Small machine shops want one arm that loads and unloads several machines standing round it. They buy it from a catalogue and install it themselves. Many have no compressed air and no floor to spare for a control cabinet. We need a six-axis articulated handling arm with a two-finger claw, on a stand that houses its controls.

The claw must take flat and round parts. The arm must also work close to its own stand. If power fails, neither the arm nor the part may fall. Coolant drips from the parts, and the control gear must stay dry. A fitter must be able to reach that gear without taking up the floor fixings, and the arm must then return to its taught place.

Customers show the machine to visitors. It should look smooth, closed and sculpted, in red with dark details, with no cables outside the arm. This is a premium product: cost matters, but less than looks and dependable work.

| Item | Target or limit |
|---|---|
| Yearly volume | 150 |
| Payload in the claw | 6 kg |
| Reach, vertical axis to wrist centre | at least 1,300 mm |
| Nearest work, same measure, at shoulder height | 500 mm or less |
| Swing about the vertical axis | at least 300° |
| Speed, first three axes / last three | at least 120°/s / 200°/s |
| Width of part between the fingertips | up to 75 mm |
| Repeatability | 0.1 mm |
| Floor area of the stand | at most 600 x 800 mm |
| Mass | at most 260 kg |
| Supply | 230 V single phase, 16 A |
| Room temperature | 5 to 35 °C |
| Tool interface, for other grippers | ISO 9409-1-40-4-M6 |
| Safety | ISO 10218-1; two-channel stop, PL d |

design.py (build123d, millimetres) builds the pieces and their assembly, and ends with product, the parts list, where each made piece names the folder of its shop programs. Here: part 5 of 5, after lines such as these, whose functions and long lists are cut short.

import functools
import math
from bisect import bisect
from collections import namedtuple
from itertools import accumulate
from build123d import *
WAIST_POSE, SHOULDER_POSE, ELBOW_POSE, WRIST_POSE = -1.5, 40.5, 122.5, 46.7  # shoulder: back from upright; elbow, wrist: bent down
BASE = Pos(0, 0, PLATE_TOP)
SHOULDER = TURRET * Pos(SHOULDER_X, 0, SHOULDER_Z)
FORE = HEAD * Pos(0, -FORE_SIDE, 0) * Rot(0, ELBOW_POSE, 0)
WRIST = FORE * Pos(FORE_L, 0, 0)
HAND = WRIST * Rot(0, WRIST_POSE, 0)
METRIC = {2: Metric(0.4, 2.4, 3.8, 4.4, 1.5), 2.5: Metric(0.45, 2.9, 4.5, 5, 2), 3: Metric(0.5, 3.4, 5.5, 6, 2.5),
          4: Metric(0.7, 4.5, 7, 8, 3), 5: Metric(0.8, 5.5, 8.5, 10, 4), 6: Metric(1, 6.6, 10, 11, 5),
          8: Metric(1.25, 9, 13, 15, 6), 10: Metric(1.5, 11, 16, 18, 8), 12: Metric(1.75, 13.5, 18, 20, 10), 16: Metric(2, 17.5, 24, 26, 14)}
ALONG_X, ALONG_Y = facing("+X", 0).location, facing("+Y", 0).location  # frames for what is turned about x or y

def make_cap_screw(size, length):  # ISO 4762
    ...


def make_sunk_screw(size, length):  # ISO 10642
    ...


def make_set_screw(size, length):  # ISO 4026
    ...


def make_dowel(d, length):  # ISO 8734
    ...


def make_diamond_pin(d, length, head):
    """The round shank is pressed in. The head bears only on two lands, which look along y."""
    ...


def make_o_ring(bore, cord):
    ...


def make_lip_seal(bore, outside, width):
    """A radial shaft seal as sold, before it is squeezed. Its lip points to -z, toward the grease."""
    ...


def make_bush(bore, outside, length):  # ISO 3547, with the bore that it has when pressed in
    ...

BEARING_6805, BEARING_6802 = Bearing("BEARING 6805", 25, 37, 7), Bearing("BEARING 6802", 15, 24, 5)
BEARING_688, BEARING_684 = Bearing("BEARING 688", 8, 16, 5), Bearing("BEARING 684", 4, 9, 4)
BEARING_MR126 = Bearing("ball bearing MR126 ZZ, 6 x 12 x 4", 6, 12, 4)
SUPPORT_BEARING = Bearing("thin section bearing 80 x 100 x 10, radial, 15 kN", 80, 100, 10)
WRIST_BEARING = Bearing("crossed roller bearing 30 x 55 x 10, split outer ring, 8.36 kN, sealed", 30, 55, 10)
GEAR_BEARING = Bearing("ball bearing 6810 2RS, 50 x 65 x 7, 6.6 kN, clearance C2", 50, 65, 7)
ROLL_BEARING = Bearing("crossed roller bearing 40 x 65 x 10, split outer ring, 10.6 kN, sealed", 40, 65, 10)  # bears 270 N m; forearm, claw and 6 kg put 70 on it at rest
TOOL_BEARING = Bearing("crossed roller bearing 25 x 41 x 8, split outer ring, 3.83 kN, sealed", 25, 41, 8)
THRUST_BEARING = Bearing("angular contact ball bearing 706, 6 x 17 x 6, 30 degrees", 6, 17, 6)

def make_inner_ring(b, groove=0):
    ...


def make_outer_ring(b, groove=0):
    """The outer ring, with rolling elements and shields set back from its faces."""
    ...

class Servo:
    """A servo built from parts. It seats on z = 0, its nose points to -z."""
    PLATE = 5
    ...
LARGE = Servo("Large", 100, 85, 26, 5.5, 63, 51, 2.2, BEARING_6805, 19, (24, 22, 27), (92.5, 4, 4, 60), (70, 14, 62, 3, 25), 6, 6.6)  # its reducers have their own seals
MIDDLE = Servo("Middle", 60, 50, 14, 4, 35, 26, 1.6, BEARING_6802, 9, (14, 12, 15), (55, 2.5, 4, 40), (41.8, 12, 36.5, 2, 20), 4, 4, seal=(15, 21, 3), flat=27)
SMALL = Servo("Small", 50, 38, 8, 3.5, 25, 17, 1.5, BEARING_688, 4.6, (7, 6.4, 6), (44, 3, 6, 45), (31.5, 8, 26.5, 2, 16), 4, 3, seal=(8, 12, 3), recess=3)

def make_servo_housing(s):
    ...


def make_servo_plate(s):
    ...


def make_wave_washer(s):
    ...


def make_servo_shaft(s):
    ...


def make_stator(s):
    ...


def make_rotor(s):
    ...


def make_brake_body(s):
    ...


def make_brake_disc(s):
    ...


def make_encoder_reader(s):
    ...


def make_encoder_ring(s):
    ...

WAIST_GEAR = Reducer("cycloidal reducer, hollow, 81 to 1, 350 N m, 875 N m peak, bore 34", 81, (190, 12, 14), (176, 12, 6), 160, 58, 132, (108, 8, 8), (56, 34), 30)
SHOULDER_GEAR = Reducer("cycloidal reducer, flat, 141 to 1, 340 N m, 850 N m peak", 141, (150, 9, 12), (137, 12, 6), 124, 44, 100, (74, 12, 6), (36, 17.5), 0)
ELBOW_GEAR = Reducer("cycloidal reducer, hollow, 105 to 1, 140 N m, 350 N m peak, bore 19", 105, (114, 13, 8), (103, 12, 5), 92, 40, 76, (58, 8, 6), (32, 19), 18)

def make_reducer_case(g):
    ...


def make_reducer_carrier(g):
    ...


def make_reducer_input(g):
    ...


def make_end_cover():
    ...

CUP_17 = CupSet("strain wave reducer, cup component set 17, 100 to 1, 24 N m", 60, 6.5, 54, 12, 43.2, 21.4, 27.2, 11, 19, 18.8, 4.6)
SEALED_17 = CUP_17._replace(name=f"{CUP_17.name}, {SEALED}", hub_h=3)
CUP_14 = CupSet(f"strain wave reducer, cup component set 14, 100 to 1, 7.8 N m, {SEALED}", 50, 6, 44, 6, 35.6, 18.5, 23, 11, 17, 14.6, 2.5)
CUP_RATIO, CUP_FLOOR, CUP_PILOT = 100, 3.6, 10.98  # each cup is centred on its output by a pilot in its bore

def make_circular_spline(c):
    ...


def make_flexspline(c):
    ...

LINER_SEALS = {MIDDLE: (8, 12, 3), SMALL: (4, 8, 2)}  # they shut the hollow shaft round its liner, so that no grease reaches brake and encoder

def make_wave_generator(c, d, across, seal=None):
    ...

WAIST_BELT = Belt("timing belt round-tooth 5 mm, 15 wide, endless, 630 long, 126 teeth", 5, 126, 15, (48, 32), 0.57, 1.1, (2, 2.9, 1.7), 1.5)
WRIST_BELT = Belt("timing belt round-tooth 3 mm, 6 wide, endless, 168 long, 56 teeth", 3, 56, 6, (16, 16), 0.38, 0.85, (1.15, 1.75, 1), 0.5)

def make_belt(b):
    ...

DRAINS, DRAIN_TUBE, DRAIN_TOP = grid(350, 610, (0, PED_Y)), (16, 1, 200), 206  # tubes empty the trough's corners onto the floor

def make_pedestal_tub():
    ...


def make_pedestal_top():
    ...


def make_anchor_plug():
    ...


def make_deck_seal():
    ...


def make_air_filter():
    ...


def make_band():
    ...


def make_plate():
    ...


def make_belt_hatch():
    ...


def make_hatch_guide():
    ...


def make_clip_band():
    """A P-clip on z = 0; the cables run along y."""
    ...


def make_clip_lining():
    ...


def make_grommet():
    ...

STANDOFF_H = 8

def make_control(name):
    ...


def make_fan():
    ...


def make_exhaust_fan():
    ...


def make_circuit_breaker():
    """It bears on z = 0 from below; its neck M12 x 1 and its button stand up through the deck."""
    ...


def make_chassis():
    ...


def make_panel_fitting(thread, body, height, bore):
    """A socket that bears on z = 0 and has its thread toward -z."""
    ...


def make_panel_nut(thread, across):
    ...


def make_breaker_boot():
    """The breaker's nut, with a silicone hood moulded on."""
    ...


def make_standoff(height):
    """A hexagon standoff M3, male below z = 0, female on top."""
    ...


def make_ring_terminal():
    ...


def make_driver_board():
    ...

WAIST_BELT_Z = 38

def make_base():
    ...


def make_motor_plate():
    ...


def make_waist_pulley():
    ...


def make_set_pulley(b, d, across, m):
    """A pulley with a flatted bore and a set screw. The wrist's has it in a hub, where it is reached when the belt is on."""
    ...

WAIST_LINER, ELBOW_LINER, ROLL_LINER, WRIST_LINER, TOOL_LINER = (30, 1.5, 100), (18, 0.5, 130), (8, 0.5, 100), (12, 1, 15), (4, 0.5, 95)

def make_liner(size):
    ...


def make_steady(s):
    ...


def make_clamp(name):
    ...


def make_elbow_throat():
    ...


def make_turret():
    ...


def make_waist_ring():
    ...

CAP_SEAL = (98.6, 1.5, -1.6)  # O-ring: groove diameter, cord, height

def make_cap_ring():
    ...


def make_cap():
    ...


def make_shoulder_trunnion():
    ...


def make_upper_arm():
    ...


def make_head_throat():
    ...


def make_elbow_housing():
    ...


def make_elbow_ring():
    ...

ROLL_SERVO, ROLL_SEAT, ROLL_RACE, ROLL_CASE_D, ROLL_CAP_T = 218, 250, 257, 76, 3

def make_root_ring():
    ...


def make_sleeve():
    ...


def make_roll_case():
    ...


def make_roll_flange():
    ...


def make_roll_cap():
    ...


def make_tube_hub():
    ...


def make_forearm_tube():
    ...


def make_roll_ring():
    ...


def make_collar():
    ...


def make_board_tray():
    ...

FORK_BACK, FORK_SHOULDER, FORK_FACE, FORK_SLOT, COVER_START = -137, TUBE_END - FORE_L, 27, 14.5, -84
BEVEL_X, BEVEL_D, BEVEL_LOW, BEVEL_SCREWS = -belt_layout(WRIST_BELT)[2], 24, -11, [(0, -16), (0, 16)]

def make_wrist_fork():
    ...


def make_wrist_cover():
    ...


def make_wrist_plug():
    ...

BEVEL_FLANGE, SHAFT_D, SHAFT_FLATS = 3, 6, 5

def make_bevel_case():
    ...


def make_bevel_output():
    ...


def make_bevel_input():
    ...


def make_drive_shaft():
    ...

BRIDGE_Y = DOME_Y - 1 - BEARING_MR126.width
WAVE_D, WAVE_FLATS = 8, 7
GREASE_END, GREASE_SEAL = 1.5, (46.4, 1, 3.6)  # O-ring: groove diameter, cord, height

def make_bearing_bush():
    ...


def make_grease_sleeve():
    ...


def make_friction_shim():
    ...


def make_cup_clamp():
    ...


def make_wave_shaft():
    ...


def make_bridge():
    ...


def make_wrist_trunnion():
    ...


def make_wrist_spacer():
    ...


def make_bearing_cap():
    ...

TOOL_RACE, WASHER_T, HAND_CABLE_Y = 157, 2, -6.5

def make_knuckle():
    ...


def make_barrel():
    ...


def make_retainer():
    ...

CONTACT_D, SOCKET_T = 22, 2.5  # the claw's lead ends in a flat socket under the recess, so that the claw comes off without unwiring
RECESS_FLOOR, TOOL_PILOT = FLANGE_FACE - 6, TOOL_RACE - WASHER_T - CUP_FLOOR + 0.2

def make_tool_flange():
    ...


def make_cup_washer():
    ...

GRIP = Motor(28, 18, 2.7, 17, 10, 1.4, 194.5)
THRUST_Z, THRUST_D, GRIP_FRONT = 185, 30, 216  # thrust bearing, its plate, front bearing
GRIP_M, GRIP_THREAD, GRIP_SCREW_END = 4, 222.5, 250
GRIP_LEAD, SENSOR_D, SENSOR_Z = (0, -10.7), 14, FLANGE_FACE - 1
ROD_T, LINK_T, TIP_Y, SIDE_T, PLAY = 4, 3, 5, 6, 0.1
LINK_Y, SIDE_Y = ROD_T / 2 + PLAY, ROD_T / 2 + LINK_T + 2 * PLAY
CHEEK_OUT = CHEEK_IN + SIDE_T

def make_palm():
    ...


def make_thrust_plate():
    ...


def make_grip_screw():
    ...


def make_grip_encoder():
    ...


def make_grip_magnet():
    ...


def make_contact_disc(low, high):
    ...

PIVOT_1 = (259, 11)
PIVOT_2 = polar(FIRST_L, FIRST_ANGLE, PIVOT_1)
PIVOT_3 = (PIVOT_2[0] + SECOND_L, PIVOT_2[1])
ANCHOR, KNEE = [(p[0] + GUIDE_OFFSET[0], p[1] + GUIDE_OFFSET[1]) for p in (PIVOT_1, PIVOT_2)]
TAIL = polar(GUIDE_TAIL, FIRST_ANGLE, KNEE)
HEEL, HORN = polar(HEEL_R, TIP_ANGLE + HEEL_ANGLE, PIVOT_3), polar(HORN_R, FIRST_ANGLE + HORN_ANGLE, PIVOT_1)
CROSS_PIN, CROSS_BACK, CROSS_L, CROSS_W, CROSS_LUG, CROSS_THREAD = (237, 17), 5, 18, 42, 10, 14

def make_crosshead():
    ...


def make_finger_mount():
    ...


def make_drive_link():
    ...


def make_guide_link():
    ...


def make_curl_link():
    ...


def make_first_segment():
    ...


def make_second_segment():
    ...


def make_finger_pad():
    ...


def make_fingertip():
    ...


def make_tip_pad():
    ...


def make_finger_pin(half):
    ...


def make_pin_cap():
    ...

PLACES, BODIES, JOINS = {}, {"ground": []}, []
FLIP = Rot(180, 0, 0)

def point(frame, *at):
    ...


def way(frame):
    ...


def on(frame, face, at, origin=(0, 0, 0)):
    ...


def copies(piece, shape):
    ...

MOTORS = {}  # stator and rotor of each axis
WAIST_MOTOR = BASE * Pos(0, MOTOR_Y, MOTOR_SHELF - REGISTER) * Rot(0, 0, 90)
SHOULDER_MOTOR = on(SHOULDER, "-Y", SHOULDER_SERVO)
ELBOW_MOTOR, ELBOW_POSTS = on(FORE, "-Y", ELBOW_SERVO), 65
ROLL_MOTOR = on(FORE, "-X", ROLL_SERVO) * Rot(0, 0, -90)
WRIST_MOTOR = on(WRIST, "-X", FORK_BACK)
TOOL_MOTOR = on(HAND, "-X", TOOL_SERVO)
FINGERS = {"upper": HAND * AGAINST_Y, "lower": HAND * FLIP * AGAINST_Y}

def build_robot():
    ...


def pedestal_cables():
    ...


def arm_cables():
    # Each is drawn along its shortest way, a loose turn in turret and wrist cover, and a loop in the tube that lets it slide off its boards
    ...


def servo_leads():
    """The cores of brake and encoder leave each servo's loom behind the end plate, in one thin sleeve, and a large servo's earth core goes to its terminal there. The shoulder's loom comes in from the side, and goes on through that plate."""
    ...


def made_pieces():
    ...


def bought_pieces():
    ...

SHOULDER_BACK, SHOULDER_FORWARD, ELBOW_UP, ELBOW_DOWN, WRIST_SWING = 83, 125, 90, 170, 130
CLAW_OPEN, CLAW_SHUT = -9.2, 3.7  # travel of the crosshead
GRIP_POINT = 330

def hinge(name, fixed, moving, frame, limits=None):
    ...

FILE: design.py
def arm_joints():
    # The ranges are the controller's limits. It also keeps the claw off the pedestal, which the shoulder alone could reach.
    return [hinge("waist", "ground", "turret", BASE, (-170 - WAIST_POSE, 170 - WAIST_POSE)),
            hinge("shoulder", "turret", "upper arm", SHOULDER * ALONG_Y, (SHOULDER_POSE - SHOULDER_BACK, SHOULDER_POSE + SHOULDER_FORWARD)),
            hinge("elbow", "upper arm", "elbow", FORE * ALONG_Y, (-ELBOW_UP - ELBOW_POSE, ELBOW_DOWN - ELBOW_POSE)),
            hinge("roll", "elbow", "forearm", on(FORE, "+X", ROLL_RACE), (-210, 210)),
            hinge("wrist", "forearm", "knuckle", WRIST * ALONG_Y, (-WRIST_SWING - WRIST_POSE, WRIST_SWING - WRIST_POSE)),
            hinge("tool", "knuckle", "hand", on(HAND, "+X", TOOL_RACE), (-180, 180)),
            *[hinge(name, fixed, name, frame) for name, fixed, frame in (
                ("waist input", "ground", BASE * Pos(0, 0, WAIST_BELT_Z)), ("waist rotor", "ground", WAIST_MOTOR), ("shoulder rotor", "turret", SHOULDER_MOTOR * FLIP),
                ("elbow rotor", "elbow", ELBOW_MOTOR * FLIP), ("roll rotor", "elbow", ROLL_MOTOR * FLIP), ("wave shaft", "forearm", on(WRIST, "+Y", BRIDGE_Y)),
                ("bevel output", "forearm", on(WRIST, "+Y", FORK_FACE, (BEVEL_X, 0, 0))), ("wrist rotor", "forearm", WRIST_MOTOR * FLIP), ("tool rotor", "knuckle", TOOL_MOTOR * FLIP))]]

def claw_joints():
    # 0.41 N m on the screw pushes the crosshead with 1100 N; the screw then locks itself, and the motor rests. At 1200 rpm the whole stroke takes 0.9 s.
    # From shut to 86 open, each rubber tip presses with 127 N or more, the bushes' friction taken off. At a friction of 0.5 that holds 127 N, and at 0.8 it holds 203;
    # 6 kg ask 87 N in a full swing and 118 N in a start or stop at 1 g. A round part that lies between the middle pads gets 115 N or more.
    slide = on(HAND, "+X", CROSS_PIN[0])
    return [{"name": "claw", "type": "slide", "on": "hand", "moves": "crosshead", "at": point(slide), "axis": way(slide), "range": [CLAW_OPEN, CLAW_SHUT]},
            hinge("claw rotor", "hand", "grip screw", on(HAND, "+X", GRIP_FRONT)),
            *[hinge(f"{side} {part}", fixed.format(side), f"{side} {part}", f * Pos(*at)) for side, f in FINGERS.items()
              for part, fixed, at in (("drive link", "crosshead", CROSS_PIN), ("first", "hand", PIVOT_1), ("guide", "hand", ANCHOR),
                                      ("second", "{} first", PIVOT_2), ("curl", "{} guide", TAIL), ("tip", "{} second", PIVOT_3))]]


def claw_loops():
    return [{"between": [f"{side} {a}", f"{side} {b}"], "at": point(f, *at), "axis": way(f)} for side, f in FINGERS.items()
            for a, b, at in (("drive link", "first", HORN), ("guide", "second", KNEE), ("curl", "tip", HEEL))]


def geared(follows, drive, ratio, *between):
    return {"follows": follows, "drive": drive, "ratio": ratio, "between": [f"{name}-1" for name in between], "unit": True}


if __name__ == "__main__":
    order = build_robot()
    assembly = Compound(children=[
        *copies("Pedestal tub", make_pedestal_tub()),  # Pedestal tub
        *copies("Earth terminal", make_ring_terminal()),  # Earth terminal
        *copies("Band", make_band()),  # Band
        *copies("Pedestal top", make_pedestal_top()),  # Pedestal top
        *copies("Mains inlet", make_panel_fitting(16, 19, 9, 8)),  # Mains inlet
        *copies("Mains inlet nut", make_panel_nut(16, 19)),  # Mains inlet nut
        *copies("Signal socket", make_panel_fitting(16, 19, 9, 8)),  # Signal socket
        *copies("Signal socket nut", make_panel_nut(16, 19)),  # Signal socket nut
        *copies("Circuit breaker", make_circuit_breaker()),  # Circuit breaker
        *copies("Circuit breaker nut", make_breaker_boot()),  # Circuit breaker nut
        *copies("Anchor plug", make_anchor_plug()),  # Anchor plug
        *copies("Drain tube", make_liner(DRAIN_TUBE)),  # Drain tube
        *copies("Deck seal", make_deck_seal()),  # Deck seal
        *copies("Air filter", make_air_filter()),  # Air filter
        *copies("Plate", make_plate()),  # Plate
        *copies("Base", make_base()),  # Base
        *copies("Waist reducer case", make_reducer_case(WAIST_GEAR)),  # Waist reducer case
        *copies("Waist reducer carrier", make_reducer_carrier(WAIST_GEAR)),  # Waist reducer carrier
        *copies("Waist reducer input", make_reducer_input(WAIST_GEAR)),  # Waist reducer input
        *copies("Waist liner", make_liner(WAIST_LINER)),  # Waist liner
        *copies("Turret", make_turret()),  # Turret
        *copies("Waist ring", make_waist_ring()),  # Waist ring
        *copies("Turret clamp", make_clamp("Turret clamp")),  # Turret clamp
        *copies("Waist pulley", make_waist_pulley()),  # Waist pulley
        *copies("Motor plate", make_motor_plate()),  # Motor plate
        *copies("Large servo housing", make_servo_housing(LARGE)),  # Large servo housing
        *copies("Large servo bearing inner ring", make_inner_ring(BEARING_6805, Servo.GROOVE)),  # Large servo bearing inner ring
        *copies("Large servo bearing outer ring", make_outer_ring(BEARING_6805, Servo.GROOVE)),  # Large servo bearing outer ring
        *copies("Large stator", make_stator(LARGE)),  # Large stator
        *copies("Large servo shaft", make_servo_shaft(LARGE)),  # Large servo shaft
        *copies("Large rotor", make_rotor(LARGE)),  # Large rotor
        *copies("Large wave washer", make_wave_washer(LARGE)),  # Large wave washer
        *copies("Large end plate", make_servo_plate(LARGE)),  # Large end plate
        *copies("Large brake", make_brake_body(LARGE)),  # Large brake
        *copies("Large brake disc", make_brake_disc(LARGE)),  # Large brake disc
        *copies("Large encoder", make_encoder_reader(LARGE)),  # Large encoder
        *copies("Large encoder ring", make_encoder_ring(LARGE)),  # Large encoder ring
        *copies("Waist motor pulley", make_set_pulley(WAIST_BELT, LARGE.nose_d, LARGE.across, 5)),  # Waist motor pulley
        *copies("Waist belt", make_belt(WAIST_BELT)),  # Waist belt
        *copies("Upper arm", make_upper_arm()),  # Upper arm
        *copies("Shoulder reducer case", make_reducer_case(SHOULDER_GEAR)),  # Shoulder reducer case
        *copies("Shoulder reducer carrier", make_reducer_carrier(SHOULDER_GEAR)),  # Shoulder reducer carrier
        *copies("Shoulder reducer input", make_reducer_input(SHOULDER_GEAR)),  # Shoulder reducer input
        *copies("End cover", make_end_cover()),  # End cover
        *copies("Support bearing inner ring", make_inner_ring(SUPPORT_BEARING)),  # Support bearing inner ring
        *copies("Support bearing outer ring", make_outer_ring(SUPPORT_BEARING)),  # Support bearing outer ring
        *copies("Shoulder trunnion", make_shoulder_trunnion()),  # Shoulder trunnion
        *copies("Trunnion clamp", make_clamp("Trunnion clamp")),  # Trunnion clamp
        *copies("Head throat", make_head_throat()),  # Head throat
        *copies("Elbow housing", make_elbow_housing()),  # Elbow housing
        *copies("Elbow reducer case", make_reducer_case(ELBOW_GEAR)),  # Elbow reducer case
        *copies("Elbow reducer carrier", make_reducer_carrier(ELBOW_GEAR)),  # Elbow reducer carrier
        *copies("Elbow reducer input", make_reducer_input(ELBOW_GEAR)),  # Elbow reducer input
        *copies("Elbow ring", make_elbow_ring()),  # Elbow ring
        *copies("Elbow liner", make_liner(ELBOW_LINER)),  # Elbow liner
        *copies("Large steady", make_steady(LARGE)),  # Large steady
        *copies("Elbow throat", make_elbow_throat()),  # Elbow throat
        *copies("Elbow clamp", make_clamp("Elbow clamp")),  # Elbow clamp
        *copies("Standoff 65", make_standoff(ELBOW_POSTS)),  # Standoff 65
        *copies("Driver board", make_driver_board()),  # Driver board
        *copies("Neck clamp", make_clamp("Neck clamp")),  # Neck clamp
        *copies("Sleeve", make_sleeve()),  # Sleeve
        *copies("Root ring", make_root_ring()),  # Root ring
        *copies("Roll case", make_roll_case()),  # Roll case
        *copies("Roll circular spline", make_circular_spline(CUP_17)),  # Roll circular spline
        *copies("Roll flange", make_roll_flange()),  # Roll flange
        *copies("Roll bearing inner ring", make_inner_ring(ROLL_BEARING)),  # Roll bearing inner ring
        *copies("Roll bearing outer ring", make_outer_ring(ROLL_BEARING)),  # Roll bearing outer ring
        *copies("Roll flexspline", make_flexspline(CUP_17)),  # Roll flexspline
        *copies("Roll wave generator", make_wave_generator(SEALED_17, MIDDLE.nose_d, MIDDLE.across, LINER_SEALS[MIDDLE])),  # Roll wave generator
        *copies("Middle servo housing", make_servo_housing(MIDDLE)),  # Middle servo housing
        *copies("Middle servo bearing inner ring", make_inner_ring(BEARING_6802, Servo.GROOVE)),  # Middle servo bearing inner ring
        *copies("Middle servo bearing outer ring", make_outer_ring(BEARING_6802, Servo.GROOVE)),  # Middle servo bearing outer ring
        *copies("Middle stator", make_stator(MIDDLE)),  # Middle stator
        *copies("Middle servo shaft", make_servo_shaft(MIDDLE)),  # Middle servo shaft
        *copies("Middle rotor", make_rotor(MIDDLE)),  # Middle rotor
        *copies("Middle wave washer", make_wave_washer(MIDDLE)),  # Middle wave washer
        *copies("Middle end plate", make_servo_plate(MIDDLE)),  # Middle end plate
        *copies("Middle brake", make_brake_body(MIDDLE)),  # Middle brake
        *copies("Middle brake disc", make_brake_disc(MIDDLE)),  # Middle brake disc
        *copies("Middle encoder", make_encoder_reader(MIDDLE)),  # Middle encoder
        *copies("Middle encoder ring", make_encoder_ring(MIDDLE)),  # Middle encoder ring
        *copies("Middle steady", make_steady(MIDDLE)),  # Middle steady
        *copies("Roll liner", make_liner(ROLL_LINER)),  # Roll liner
        *copies("Roll cap", make_roll_cap()),  # Roll cap
        *copies("Tube hub", make_tube_hub()),  # Tube hub
        *copies("Hub clamp", make_clamp("Hub clamp")),  # Hub clamp
        *copies("Board tray", make_board_tray()),  # Board tray
        *copies("Standoff 8", make_standoff(STANDOFF_H)),  # Standoff 8
        *copies("Forearm tube", make_forearm_tube()),  # Forearm tube
        *copies("Roll ring", make_roll_ring()),  # Roll ring
        *copies("Collar", make_collar()),  # Collar
        *copies("Wrist fork", make_wrist_fork()),  # Wrist fork
        *copies("Bevel gearbox", make_bevel_case()),  # Bevel gearbox
        *copies("Bevel output", make_bevel_output()),  # Bevel output
        *copies("Bevel input", make_bevel_input()),  # Bevel input
        *copies("Drive shaft", make_drive_shaft()),  # Drive shaft
        *copies("Knuckle", make_knuckle()),  # Knuckle
        *copies("Gear side bearing inner ring", make_inner_ring(GEAR_BEARING)),  # Gear side bearing inner ring
        *copies("Gear side bearing outer ring", make_outer_ring(GEAR_BEARING)),  # Gear side bearing outer ring
        *copies("Bearing bush", make_bearing_bush()),  # Bearing bush
        *copies("Wrist spacer", make_wrist_spacer()),  # Wrist spacer
        *copies("Wrist bearing inner ring", make_inner_ring(WRIST_BEARING)),  # Wrist bearing inner ring
        *copies("Wrist bearing outer ring", make_outer_ring(WRIST_BEARING)),  # Wrist bearing outer ring
        *copies("Wrist trunnion", make_wrist_trunnion()),  # Wrist trunnion
        *copies("Wrist liner", make_liner(WRIST_LINER)),  # Wrist liner
        *copies("Bearing cap", make_bearing_cap()),  # Bearing cap
        *copies("Grease sleeve", make_grease_sleeve()),  # Grease sleeve
        *copies("Wrist seal", make_o_ring(46, GREASE_SEAL[1])),  # Wrist seal
        *copies("Friction shim", make_friction_shim()),  # Friction shim
        *copies("Wrist flexspline", make_flexspline(CUP_17)),  # Wrist flexspline
        *copies("Cup clamp", make_cup_clamp()),  # Cup clamp
        *copies("Pilot bearing inner ring", make_inner_ring(BEARING_684)),  # Pilot bearing inner ring
        *copies("Pilot bearing outer ring", make_outer_ring(BEARING_684)),  # Pilot bearing outer ring
        *copies("Wrist circular spline", make_circular_spline(CUP_17)),  # Wrist circular spline
        *copies("Wave shaft", make_wave_shaft()),  # Wave shaft
        *copies("Wrist wave generator", make_wave_generator(CUP_17, WAVE_D, WAVE_FLATS)),  # Wrist wave generator
        *copies("Bridge", make_bridge()),  # Bridge
        *copies("Bridge bearing inner ring", make_inner_ring(BEARING_MR126)),  # Bridge bearing inner ring
        *copies("Bridge bearing outer ring", make_outer_ring(BEARING_MR126)),  # Bridge bearing outer ring
        *copies("Wrist pulley", make_set_pulley(WRIST_BELT, SHAFT_D, SHAFT_FLATS, 3)),  # Wrist pulley
        *copies("Wrist belt", make_belt(WRIST_BELT)),  # Wrist belt
        *copies("Barrel", make_barrel()),  # Barrel
        *copies("Tool bearing inner ring", make_inner_ring(TOOL_BEARING)),  # Tool bearing inner ring
        *copies("Tool bearing outer ring", make_outer_ring(TOOL_BEARING)),  # Tool bearing outer ring
        *copies("Bearing retainer", make_retainer()),  # Bearing retainer
        *copies("Tool flange", make_tool_flange()),  # Tool flange
        *copies("Cup washer", make_cup_washer()),  # Cup washer
        *copies("Tool flexspline", make_flexspline(CUP_14)),  # Tool flexspline
        *copies("Tool circular spline", make_circular_spline(CUP_14)),  # Tool circular spline
        *copies("Small servo housing", make_servo_housing(SMALL)),  # Small servo housing
        *copies("Small servo bearing inner ring", make_inner_ring(BEARING_688, Servo.GROOVE)),  # Small servo bearing inner ring
        *copies("Small servo bearing outer ring", make_outer_ring(BEARING_688, Servo.GROOVE)),  # Small servo bearing outer ring
        *copies("Small stator", make_stator(SMALL)),  # Small stator
        *copies("Small servo shaft", make_servo_shaft(SMALL)),  # Small servo shaft
        *copies("Small rotor", make_rotor(SMALL)),  # Small rotor
        *copies("Small wave washer", make_wave_washer(SMALL)),  # Small wave washer
        *copies("Small end plate", make_servo_plate(SMALL)),  # Small end plate
        *copies("Small brake", make_brake_body(SMALL)),  # Small brake
        *copies("Small brake disc", make_brake_disc(SMALL)),  # Small brake disc
        *copies("Small encoder", make_encoder_reader(SMALL)),  # Small encoder
        *copies("Small encoder ring", make_encoder_ring(SMALL)),  # Small encoder ring
        *copies("Small steady", make_steady(SMALL)),  # Small steady
        *copies("Tool wave generator", make_wave_generator(CUP_14, SMALL.nose_d, SMALL.across, LINER_SEALS[SMALL])),  # Tool wave generator
        *copies("Tool liner", make_liner(TOOL_LINER)),  # Tool liner
        *copies("Claw socket", make_contact_disc(RECESS_FLOOR - SOCKET_T, RECESS_FLOOR)),  # Claw socket
        *copies("Wrist cover", make_wrist_cover()),  # Wrist cover
        *copies("Wrist plug", make_wrist_plug()),  # Wrist plug
        *copies("Palm", make_palm()),  # Palm
        *copies("Grip bearing inner ring", make_inner_ring(BEARING_MR126)),  # Grip bearing inner ring
        *copies("Grip bearing outer ring", make_outer_ring(BEARING_MR126)),  # Grip bearing outer ring
        *copies("Grip stator", make_stator(GRIP)),  # Grip stator
        *copies("Grip screw", make_grip_screw()),  # Grip screw
        *copies("Grip rotor", make_rotor(GRIP)),  # Grip rotor
        *copies("Thrust bearing inner ring", make_inner_ring(THRUST_BEARING)),  # Thrust bearing inner ring
        *copies("Thrust bearing outer ring", make_outer_ring(THRUST_BEARING)),  # Thrust bearing outer ring
        *copies("Grip magnet", make_grip_magnet()),  # Grip magnet
        *copies("Thrust plate", make_thrust_plate()),  # Thrust plate
        *copies("Grip encoder", make_grip_encoder()),  # Grip encoder
        *copies("Claw plug", make_contact_disc(RECESS_FLOOR, SENSOR_Z)),  # Claw plug
        *copies("Finger mount", make_finger_mount()),  # Finger mount
        *copies("Crosshead", make_crosshead()),  # Crosshead
        *copies("Fingertip", make_fingertip()),  # Fingertip
        *copies("Tip pad", make_tip_pad()),  # Tip pad
        *copies("Curl link", make_curl_link()),  # Curl link
        *copies("Guide link", make_guide_link()),  # Guide link
        *copies("Second segment", make_second_segment()),  # Second segment
        *copies("Finger pad", make_finger_pad()),  # Finger pad
        *copies("Short finger pin", make_finger_pin(SIDE_Y + SIDE_T)),  # Short finger pin
        *copies("Pin cap", make_pin_cap()),  # Pin cap
        *copies("Drive link", make_drive_link()),  # Drive link
        *copies("First segment", make_first_segment()),  # First segment
        *copies("Long finger pin", make_finger_pin(CHEEK_OUT)),  # Long finger pin
        *copies("Cap ring", make_cap_ring()),  # Cap ring
        *copies("Cap", make_cap()),  # Cap
        *copies("Cap seal", make_o_ring(98, CAP_SEAL[1])),  # Cap seal
        *copies("Belt hatch", make_belt_hatch()),  # Belt hatch
        *copies("Hatch guide", make_hatch_guide()),  # Hatch guide
        *copies("Cable clip", make_clip_band()),  # Cable clip
        *copies("Cable clip lining", make_clip_lining()),  # Cable clip lining
        *copies("Grommet", make_grommet()),  # Grommet
        *copies("Chassis", make_chassis()),  # Chassis
        *copies("Servo drive", make_control("Servo drive")),  # Servo drive
        *copies("Fan", make_fan()),  # Fan
        *copies("Exhaust fan", make_exhaust_fan()),  # Exhaust fan
        *copies("Braking resistor", make_control("Braking resistor")),  # Braking resistor
        *copies("Logic supply", make_control("Logic supply")),  # Logic supply
        *copies("Wrist supply", make_control("Wrist supply")),  # Wrist supply
        *copies("Wrist fuse", make_control("Wrist fuse")),  # Wrist fuse
        *copies("Shunt regulator", make_control("Shunt regulator")),  # Shunt regulator
        *copies("Contactor", make_control("Contactor")),  # Contactor
        *copies("Safety relay", make_control("Safety relay")),  # Safety relay
        *copies("Mains filter", make_control("Mains filter")),  # Mains filter
        *copies("Motion controller", make_control("Motion controller")),  # Motion controller
        *copies("Shaft seal 4x8x2", make_lip_seal(4, 8, 2)),  # Shaft seal 4x8x2
        *copies("Shaft seal 8x12x3", make_lip_seal(8, 12, 3)),  # Shaft seal 8x12x3
        *copies("Shaft seal 15x21x3", make_lip_seal(15, 21, 3)),  # Shaft seal 15x21x3
        *copies("Bush 3x4.5x4", make_bush(3, 4.5, 4)),  # Bush 3x4.5x4
        *copies("Bush 4x5.5x4", make_bush(4, 5.5, 4)),  # Bush 4x5.5x4
        *copies("Bush 4x5.5x6", make_bush(4, 5.5, 6)),  # Bush 4x5.5x6
        *copies("Bush 6x8x6", make_bush(6, 8, 6)),  # Bush 6x8x6
        *copies("Bush 6x8x10", make_bush(6, 8, 10)),  # Bush 6x8x10
        *copies("Bush 8x10x6", make_bush(8, 10, 6)),  # Bush 8x10x6
        *copies("Diamond pin 6x20", make_diamond_pin(6, 20, 9.5)),  # Diamond pin 6x20
        *copies("Diamond pin 8x24", make_diamond_pin(8, 24, 11.5)),  # Diamond pin 8x24
        *copies("Dowel 2x20", make_dowel(2, 20)),  # Dowel 2x20
        *copies("Dowel 2x24", make_dowel(2, 24)),  # Dowel 2x24
        *copies("Dowel 3x10", make_dowel(3, 10)),  # Dowel 3x10
        *copies("Dowel 3x24", make_dowel(3, 24)),  # Dowel 3x24
        *copies("Dowel 3x28", make_dowel(3, 28)),  # Dowel 3x28
        *copies("Dowel 4x10", make_dowel(4, 10)),  # Dowel 4x10
        *copies("Dowel 4x22", make_dowel(4, 22)),  # Dowel 4x22
        *copies("Dowel 6x12", make_dowel(6, 12)),  # Dowel 6x12
        *copies("Dowel 6x20", make_dowel(6, 20)),  # Dowel 6x20
        *copies("Dowel 8x24", make_dowel(8, 24)),  # Dowel 8x24
        *copies("Lug screw M16x40", make_cap_screw(16, 40)),  # Lug screw M16x40
        *copies("Screw M2x20", make_cap_screw(2, 20)),  # Screw M2x20
        *copies("Screw M2x25", make_cap_screw(2, 25)),  # Screw M2x25
        *copies("Screw M2.5x8", make_cap_screw(2.5, 8)),  # Screw M2.5x8
        *copies("Screw M2.5x40", make_cap_screw(2.5, 40)),  # Screw M2.5x40
        *copies("Screw M3x6", make_cap_screw(3, 6)),  # Screw M3x6
        *copies("Screw M3x8", make_cap_screw(3, 8)),  # Screw M3x8
        *copies("Screw M3x10", make_cap_screw(3, 10)),  # Screw M3x10
        *copies("Screw M3x12", make_cap_screw(3, 12)),  # Screw M3x12
        *copies("Screw M3x16", make_cap_screw(3, 16)),  # Screw M3x16
        *copies("Screw M3x25", make_cap_screw(3, 25)),  # Screw M3x25
        *copies("Screw M3x30", make_cap_screw(3, 30)),  # Screw M3x30
        *copies("Screw M3x45", make_cap_screw(3, 45)),  # Screw M3x45
        *copies("Screw M4x5", make_cap_screw(4, 5)),  # Screw M4x5
        *copies("Screw M4x6", make_cap_screw(4, 6)),  # Screw M4x6
        *copies("Screw M4x8", make_cap_screw(4, 8)),  # Screw M4x8
        *copies("Screw M4x25", make_cap_screw(4, 25)),  # Screw M4x25
        *copies("Screw M4x30", make_cap_screw(4, 30)),  # Screw M4x30
        *copies("Screw M4x45", make_cap_screw(4, 45)),  # Screw M4x45
        *copies("Screw M4x60", make_cap_screw(4, 60)),  # Screw M4x60
        *copies("Screw M5x8", make_cap_screw(5, 8)),  # Screw M5x8
        *copies("Screw M5x12", make_cap_screw(5, 12)),  # Screw M5x12
        *copies("Screw M5x16", make_cap_screw(5, 16)),  # Screw M5x16
        *copies("Screw M5x20", make_cap_screw(5, 20)),  # Screw M5x20
        *copies("Screw M6x12", make_cap_screw(6, 12)),  # Screw M6x12
        *copies("Screw M6x16", make_cap_screw(6, 16)),  # Screw M6x16
        *copies("Screw M6x25", make_cap_screw(6, 25)),  # Screw M6x25
        *copies("Screw M6x30", make_cap_screw(6, 30)),  # Screw M6x30
        *copies("Screw M6x45", make_cap_screw(6, 45)),  # Screw M6x45
        *copies("Screw M6x65", make_cap_screw(6, 65)),  # Screw M6x65
        *copies("Screw M8x65", make_cap_screw(8, 65)),  # Screw M8x65
        *copies("Screw M12x30", make_cap_screw(12, 30)),  # Screw M12x30
        *copies("Screw M12x90", make_cap_screw(12, 90)),  # Screw M12x90
        *copies("Set screw M3x3", make_set_screw(3, 3)),  # Set screw M3x3
        *copies("Set screw M3x4", make_set_screw(3, 4)),  # Set screw M3x4
        *copies("Set screw M4x10", make_set_screw(4, 10)),  # Set screw M4x10
        *copies("Set screw M5x10", make_set_screw(5, 10)),  # Set screw M5x10
        *copies("Set screw M10x16", make_set_screw(10, 16)),  # Set screw M10x16
        *copies("Sunk screw M3x6", make_sunk_screw(3, 6)),  # Sunk screw M3x6
        *copies("Sunk screw M3x10", make_sunk_screw(3, 10)),  # Sunk screw M3x10
        *copies("Sunk screw M4x10", make_sunk_screw(4, 10)),  # Sunk screw M4x10
    ])

    product = {
        "name": "Six-axis handling arm with claw", "yearly": 150,
        "pieces": made_pieces() | bought_pieces(),
        "bodies": BODIES, "joins": JOINS, "joints": arm_joints() + claw_joints(), "loops": claw_loops(),
        "couples": [geared("waist input", "waist", WAIST_GEAR.ratio, "Waist reducer input", "Waist reducer carrier"),
                    {"follows": "waist rotor", "drive": "waist input", "between": ["Waist motor pulley-1", "Waist pulley-1"], "belt": "Waist belt-1"},
                    geared("shoulder rotor", "shoulder", SHOULDER_GEAR.ratio, "Shoulder reducer input", "Shoulder reducer case"),
                    geared("elbow rotor", "elbow", -ELBOW_GEAR.ratio, "Elbow reducer input", "Elbow reducer carrier"),
                    geared("roll rotor", "roll", -CUP_RATIO, "Roll wave generator", "Roll flexspline"),
                    geared("wave shaft", "wrist", -CUP_RATIO, "Wrist wave generator", "Wrist flexspline"),
                    {"follows": "bevel output", "drive": "wave shaft", "between": ["Wrist pulley-1", "Wrist pulley-2"], "belt": "Wrist belt-1"},
                    geared("wrist rotor", "bevel output", 1, "Bevel input", "Bevel output"),
                    geared("tool rotor", "tool", -CUP_RATIO, "Tool wave generator", "Tool flexspline"),
                    {"follows": "claw rotor", "drive": "claw", "ratio": -360 / METRIC[GRIP_M].pitch, "between": ["Grip screw-1", "Crosshead-1"]}],
        # The encoders are absolute. They are zeroed against a fixture that stands on the plate and takes the tool flange by its recess and dowel.
        "drives": [*[{"joint": axis, "by": MOTORS[axis], "rated": rated, "peak": peak, "speed": speed, "brake": True}
                     for axis, rated, peak, speed in (("waist", 260, 600, 140), ("shoulder", 325, 750, 160), ("elbow", 140, 280, 170), ("roll", 24, 54, 225), ("wrist", 24, 54, 225), ("tool", 7, 19, 300))],
                   {"joint": "claw", "by": MOTORS["claw"], "rated": 375, "peak": 1200, "speed": 14}],  # at the crosshead, from 0.14 and 0.45 N m and 1200 rpm
        "tools": [{"on": "Palm-1", "at": point(HAND, GRIP_POINT, 0, 0), "payload_kg": 6}],
        # Rails: 230 V 16 A comes in by the inlet, through the breaker, which is the main switch, and the filter.
        # Earth: it goes to a screw of its own on the chassis; three more wires earth tub, plate and, at its trunnion, the upper arm. Each hybrid cable's earth core ends on its servo's end plate,
        #   whose tie screws bond the servo's housing and the base, turret or elbow housing. Beyond the elbow there is only 48 V.
        # 325 V, 6 A (18 A peak): one servo drive each for waist, shoulder and elbow, behind the contactors. A hybrid cable takes phases, earth, brake, thermistor and encoder to each.
        #   The three drives share their DC link and the braking resistor, whose thermal switch goes to the controller.
        # 48 V, 21 A: wrist supply, through the protector's 15 A channel and the contactors; the shunt regulator takes what the wrist gives back. The bus cable takes it, with RS485, to the driver boards of
        #   roll, claw, tool and wrist (5 A, 12 A peak; 12 A for all four, 21 A peak). Each board feeds its motor, switches its 24 V brake (0.2 A) and reads its encoder (5 V), its thermistor and the bus's voltage.
        # 48 V, 2 A: two more cores of the bus cable, HOLD for the three wrist brakes and GATE for the boards' gate drivers and logic. They branch off ahead of the contactors, each through a contact of the
        #   safety relay, and touch the motors' bus nowhere.
        # 24 V, 4.5 A: logic supply, for controller, drives' logic, safety relay, contactor coils and both fans; and, through the contactors, for the three large brakes (0.4 A each), which the drives switch.
        # Stop: the cell's stop button, gate and reset button plug into the stop socket, two channels. The safety relay has a contact for each contactor's coil, one for each channel of the drives'
        #   safe torque off, and one each for HOLD and GATE. Both contactors, in series, break L, N, the 48 V and the large brakes' 24 V. Without HOLD a wrist brake has no supply, and without GATE
        #   its switch and its motor's bridge have no drive; so all six brakes close, whatever a falling load feeds into the bus. It starts again only by the reset button, and only if both mirror contacts have closed.
        # Release socket: a hand box with its own battery opens one brake at a time, or the claw, without mains; through diodes it feeds the large brakes, the bus and its two lines. The third socket is the network.
        # Heat: one fan blows through the drives; the other draws 35 m3/h through the foam under the band and out under the foot. That takes 11.6 W/K and the walls 5.2:
        #   the 150 W of losses warm the air by 9 K, and by 15 K with the braking resistor at its full 100 W.
        "cables": pedestal_cables() + arm_cables() + servo_leads(),
        "order": order,
        "show": [{"move": {"waist": -35, "shoulder": 62, "elbow": -22, "wrist": 12, "claw": CLAW_OPEN}, "seconds": 1.4},
                 {"move": {"shoulder": 76, "elbow": -24, "wrist": 0, "tool": 90}, "seconds": 0.7},
                 {"move": {"claw": 0}, "seconds": 0.7},
                 {"move": {"waist": 60, "shoulder": 40, "elbow": -40, "roll": 70, "wrist": -30, "tool": -100}, "seconds": 1.4},
                 {"move": {"claw": CLAW_OPEN}, "seconds": 0.7},
                 {"move": {"waist": 0, "shoulder": 0, "elbow": 0, "roll": 0, "wrist": 0, "tool": 0, "claw": 0}, "seconds": 1.3}],
        "stands": False, "mounted": ["Pedestal tub-1"],
        "spec": {"grams": 223000, "volts": 230, "mates": [["Tool flange-1", "PCD 40"]]},
    }
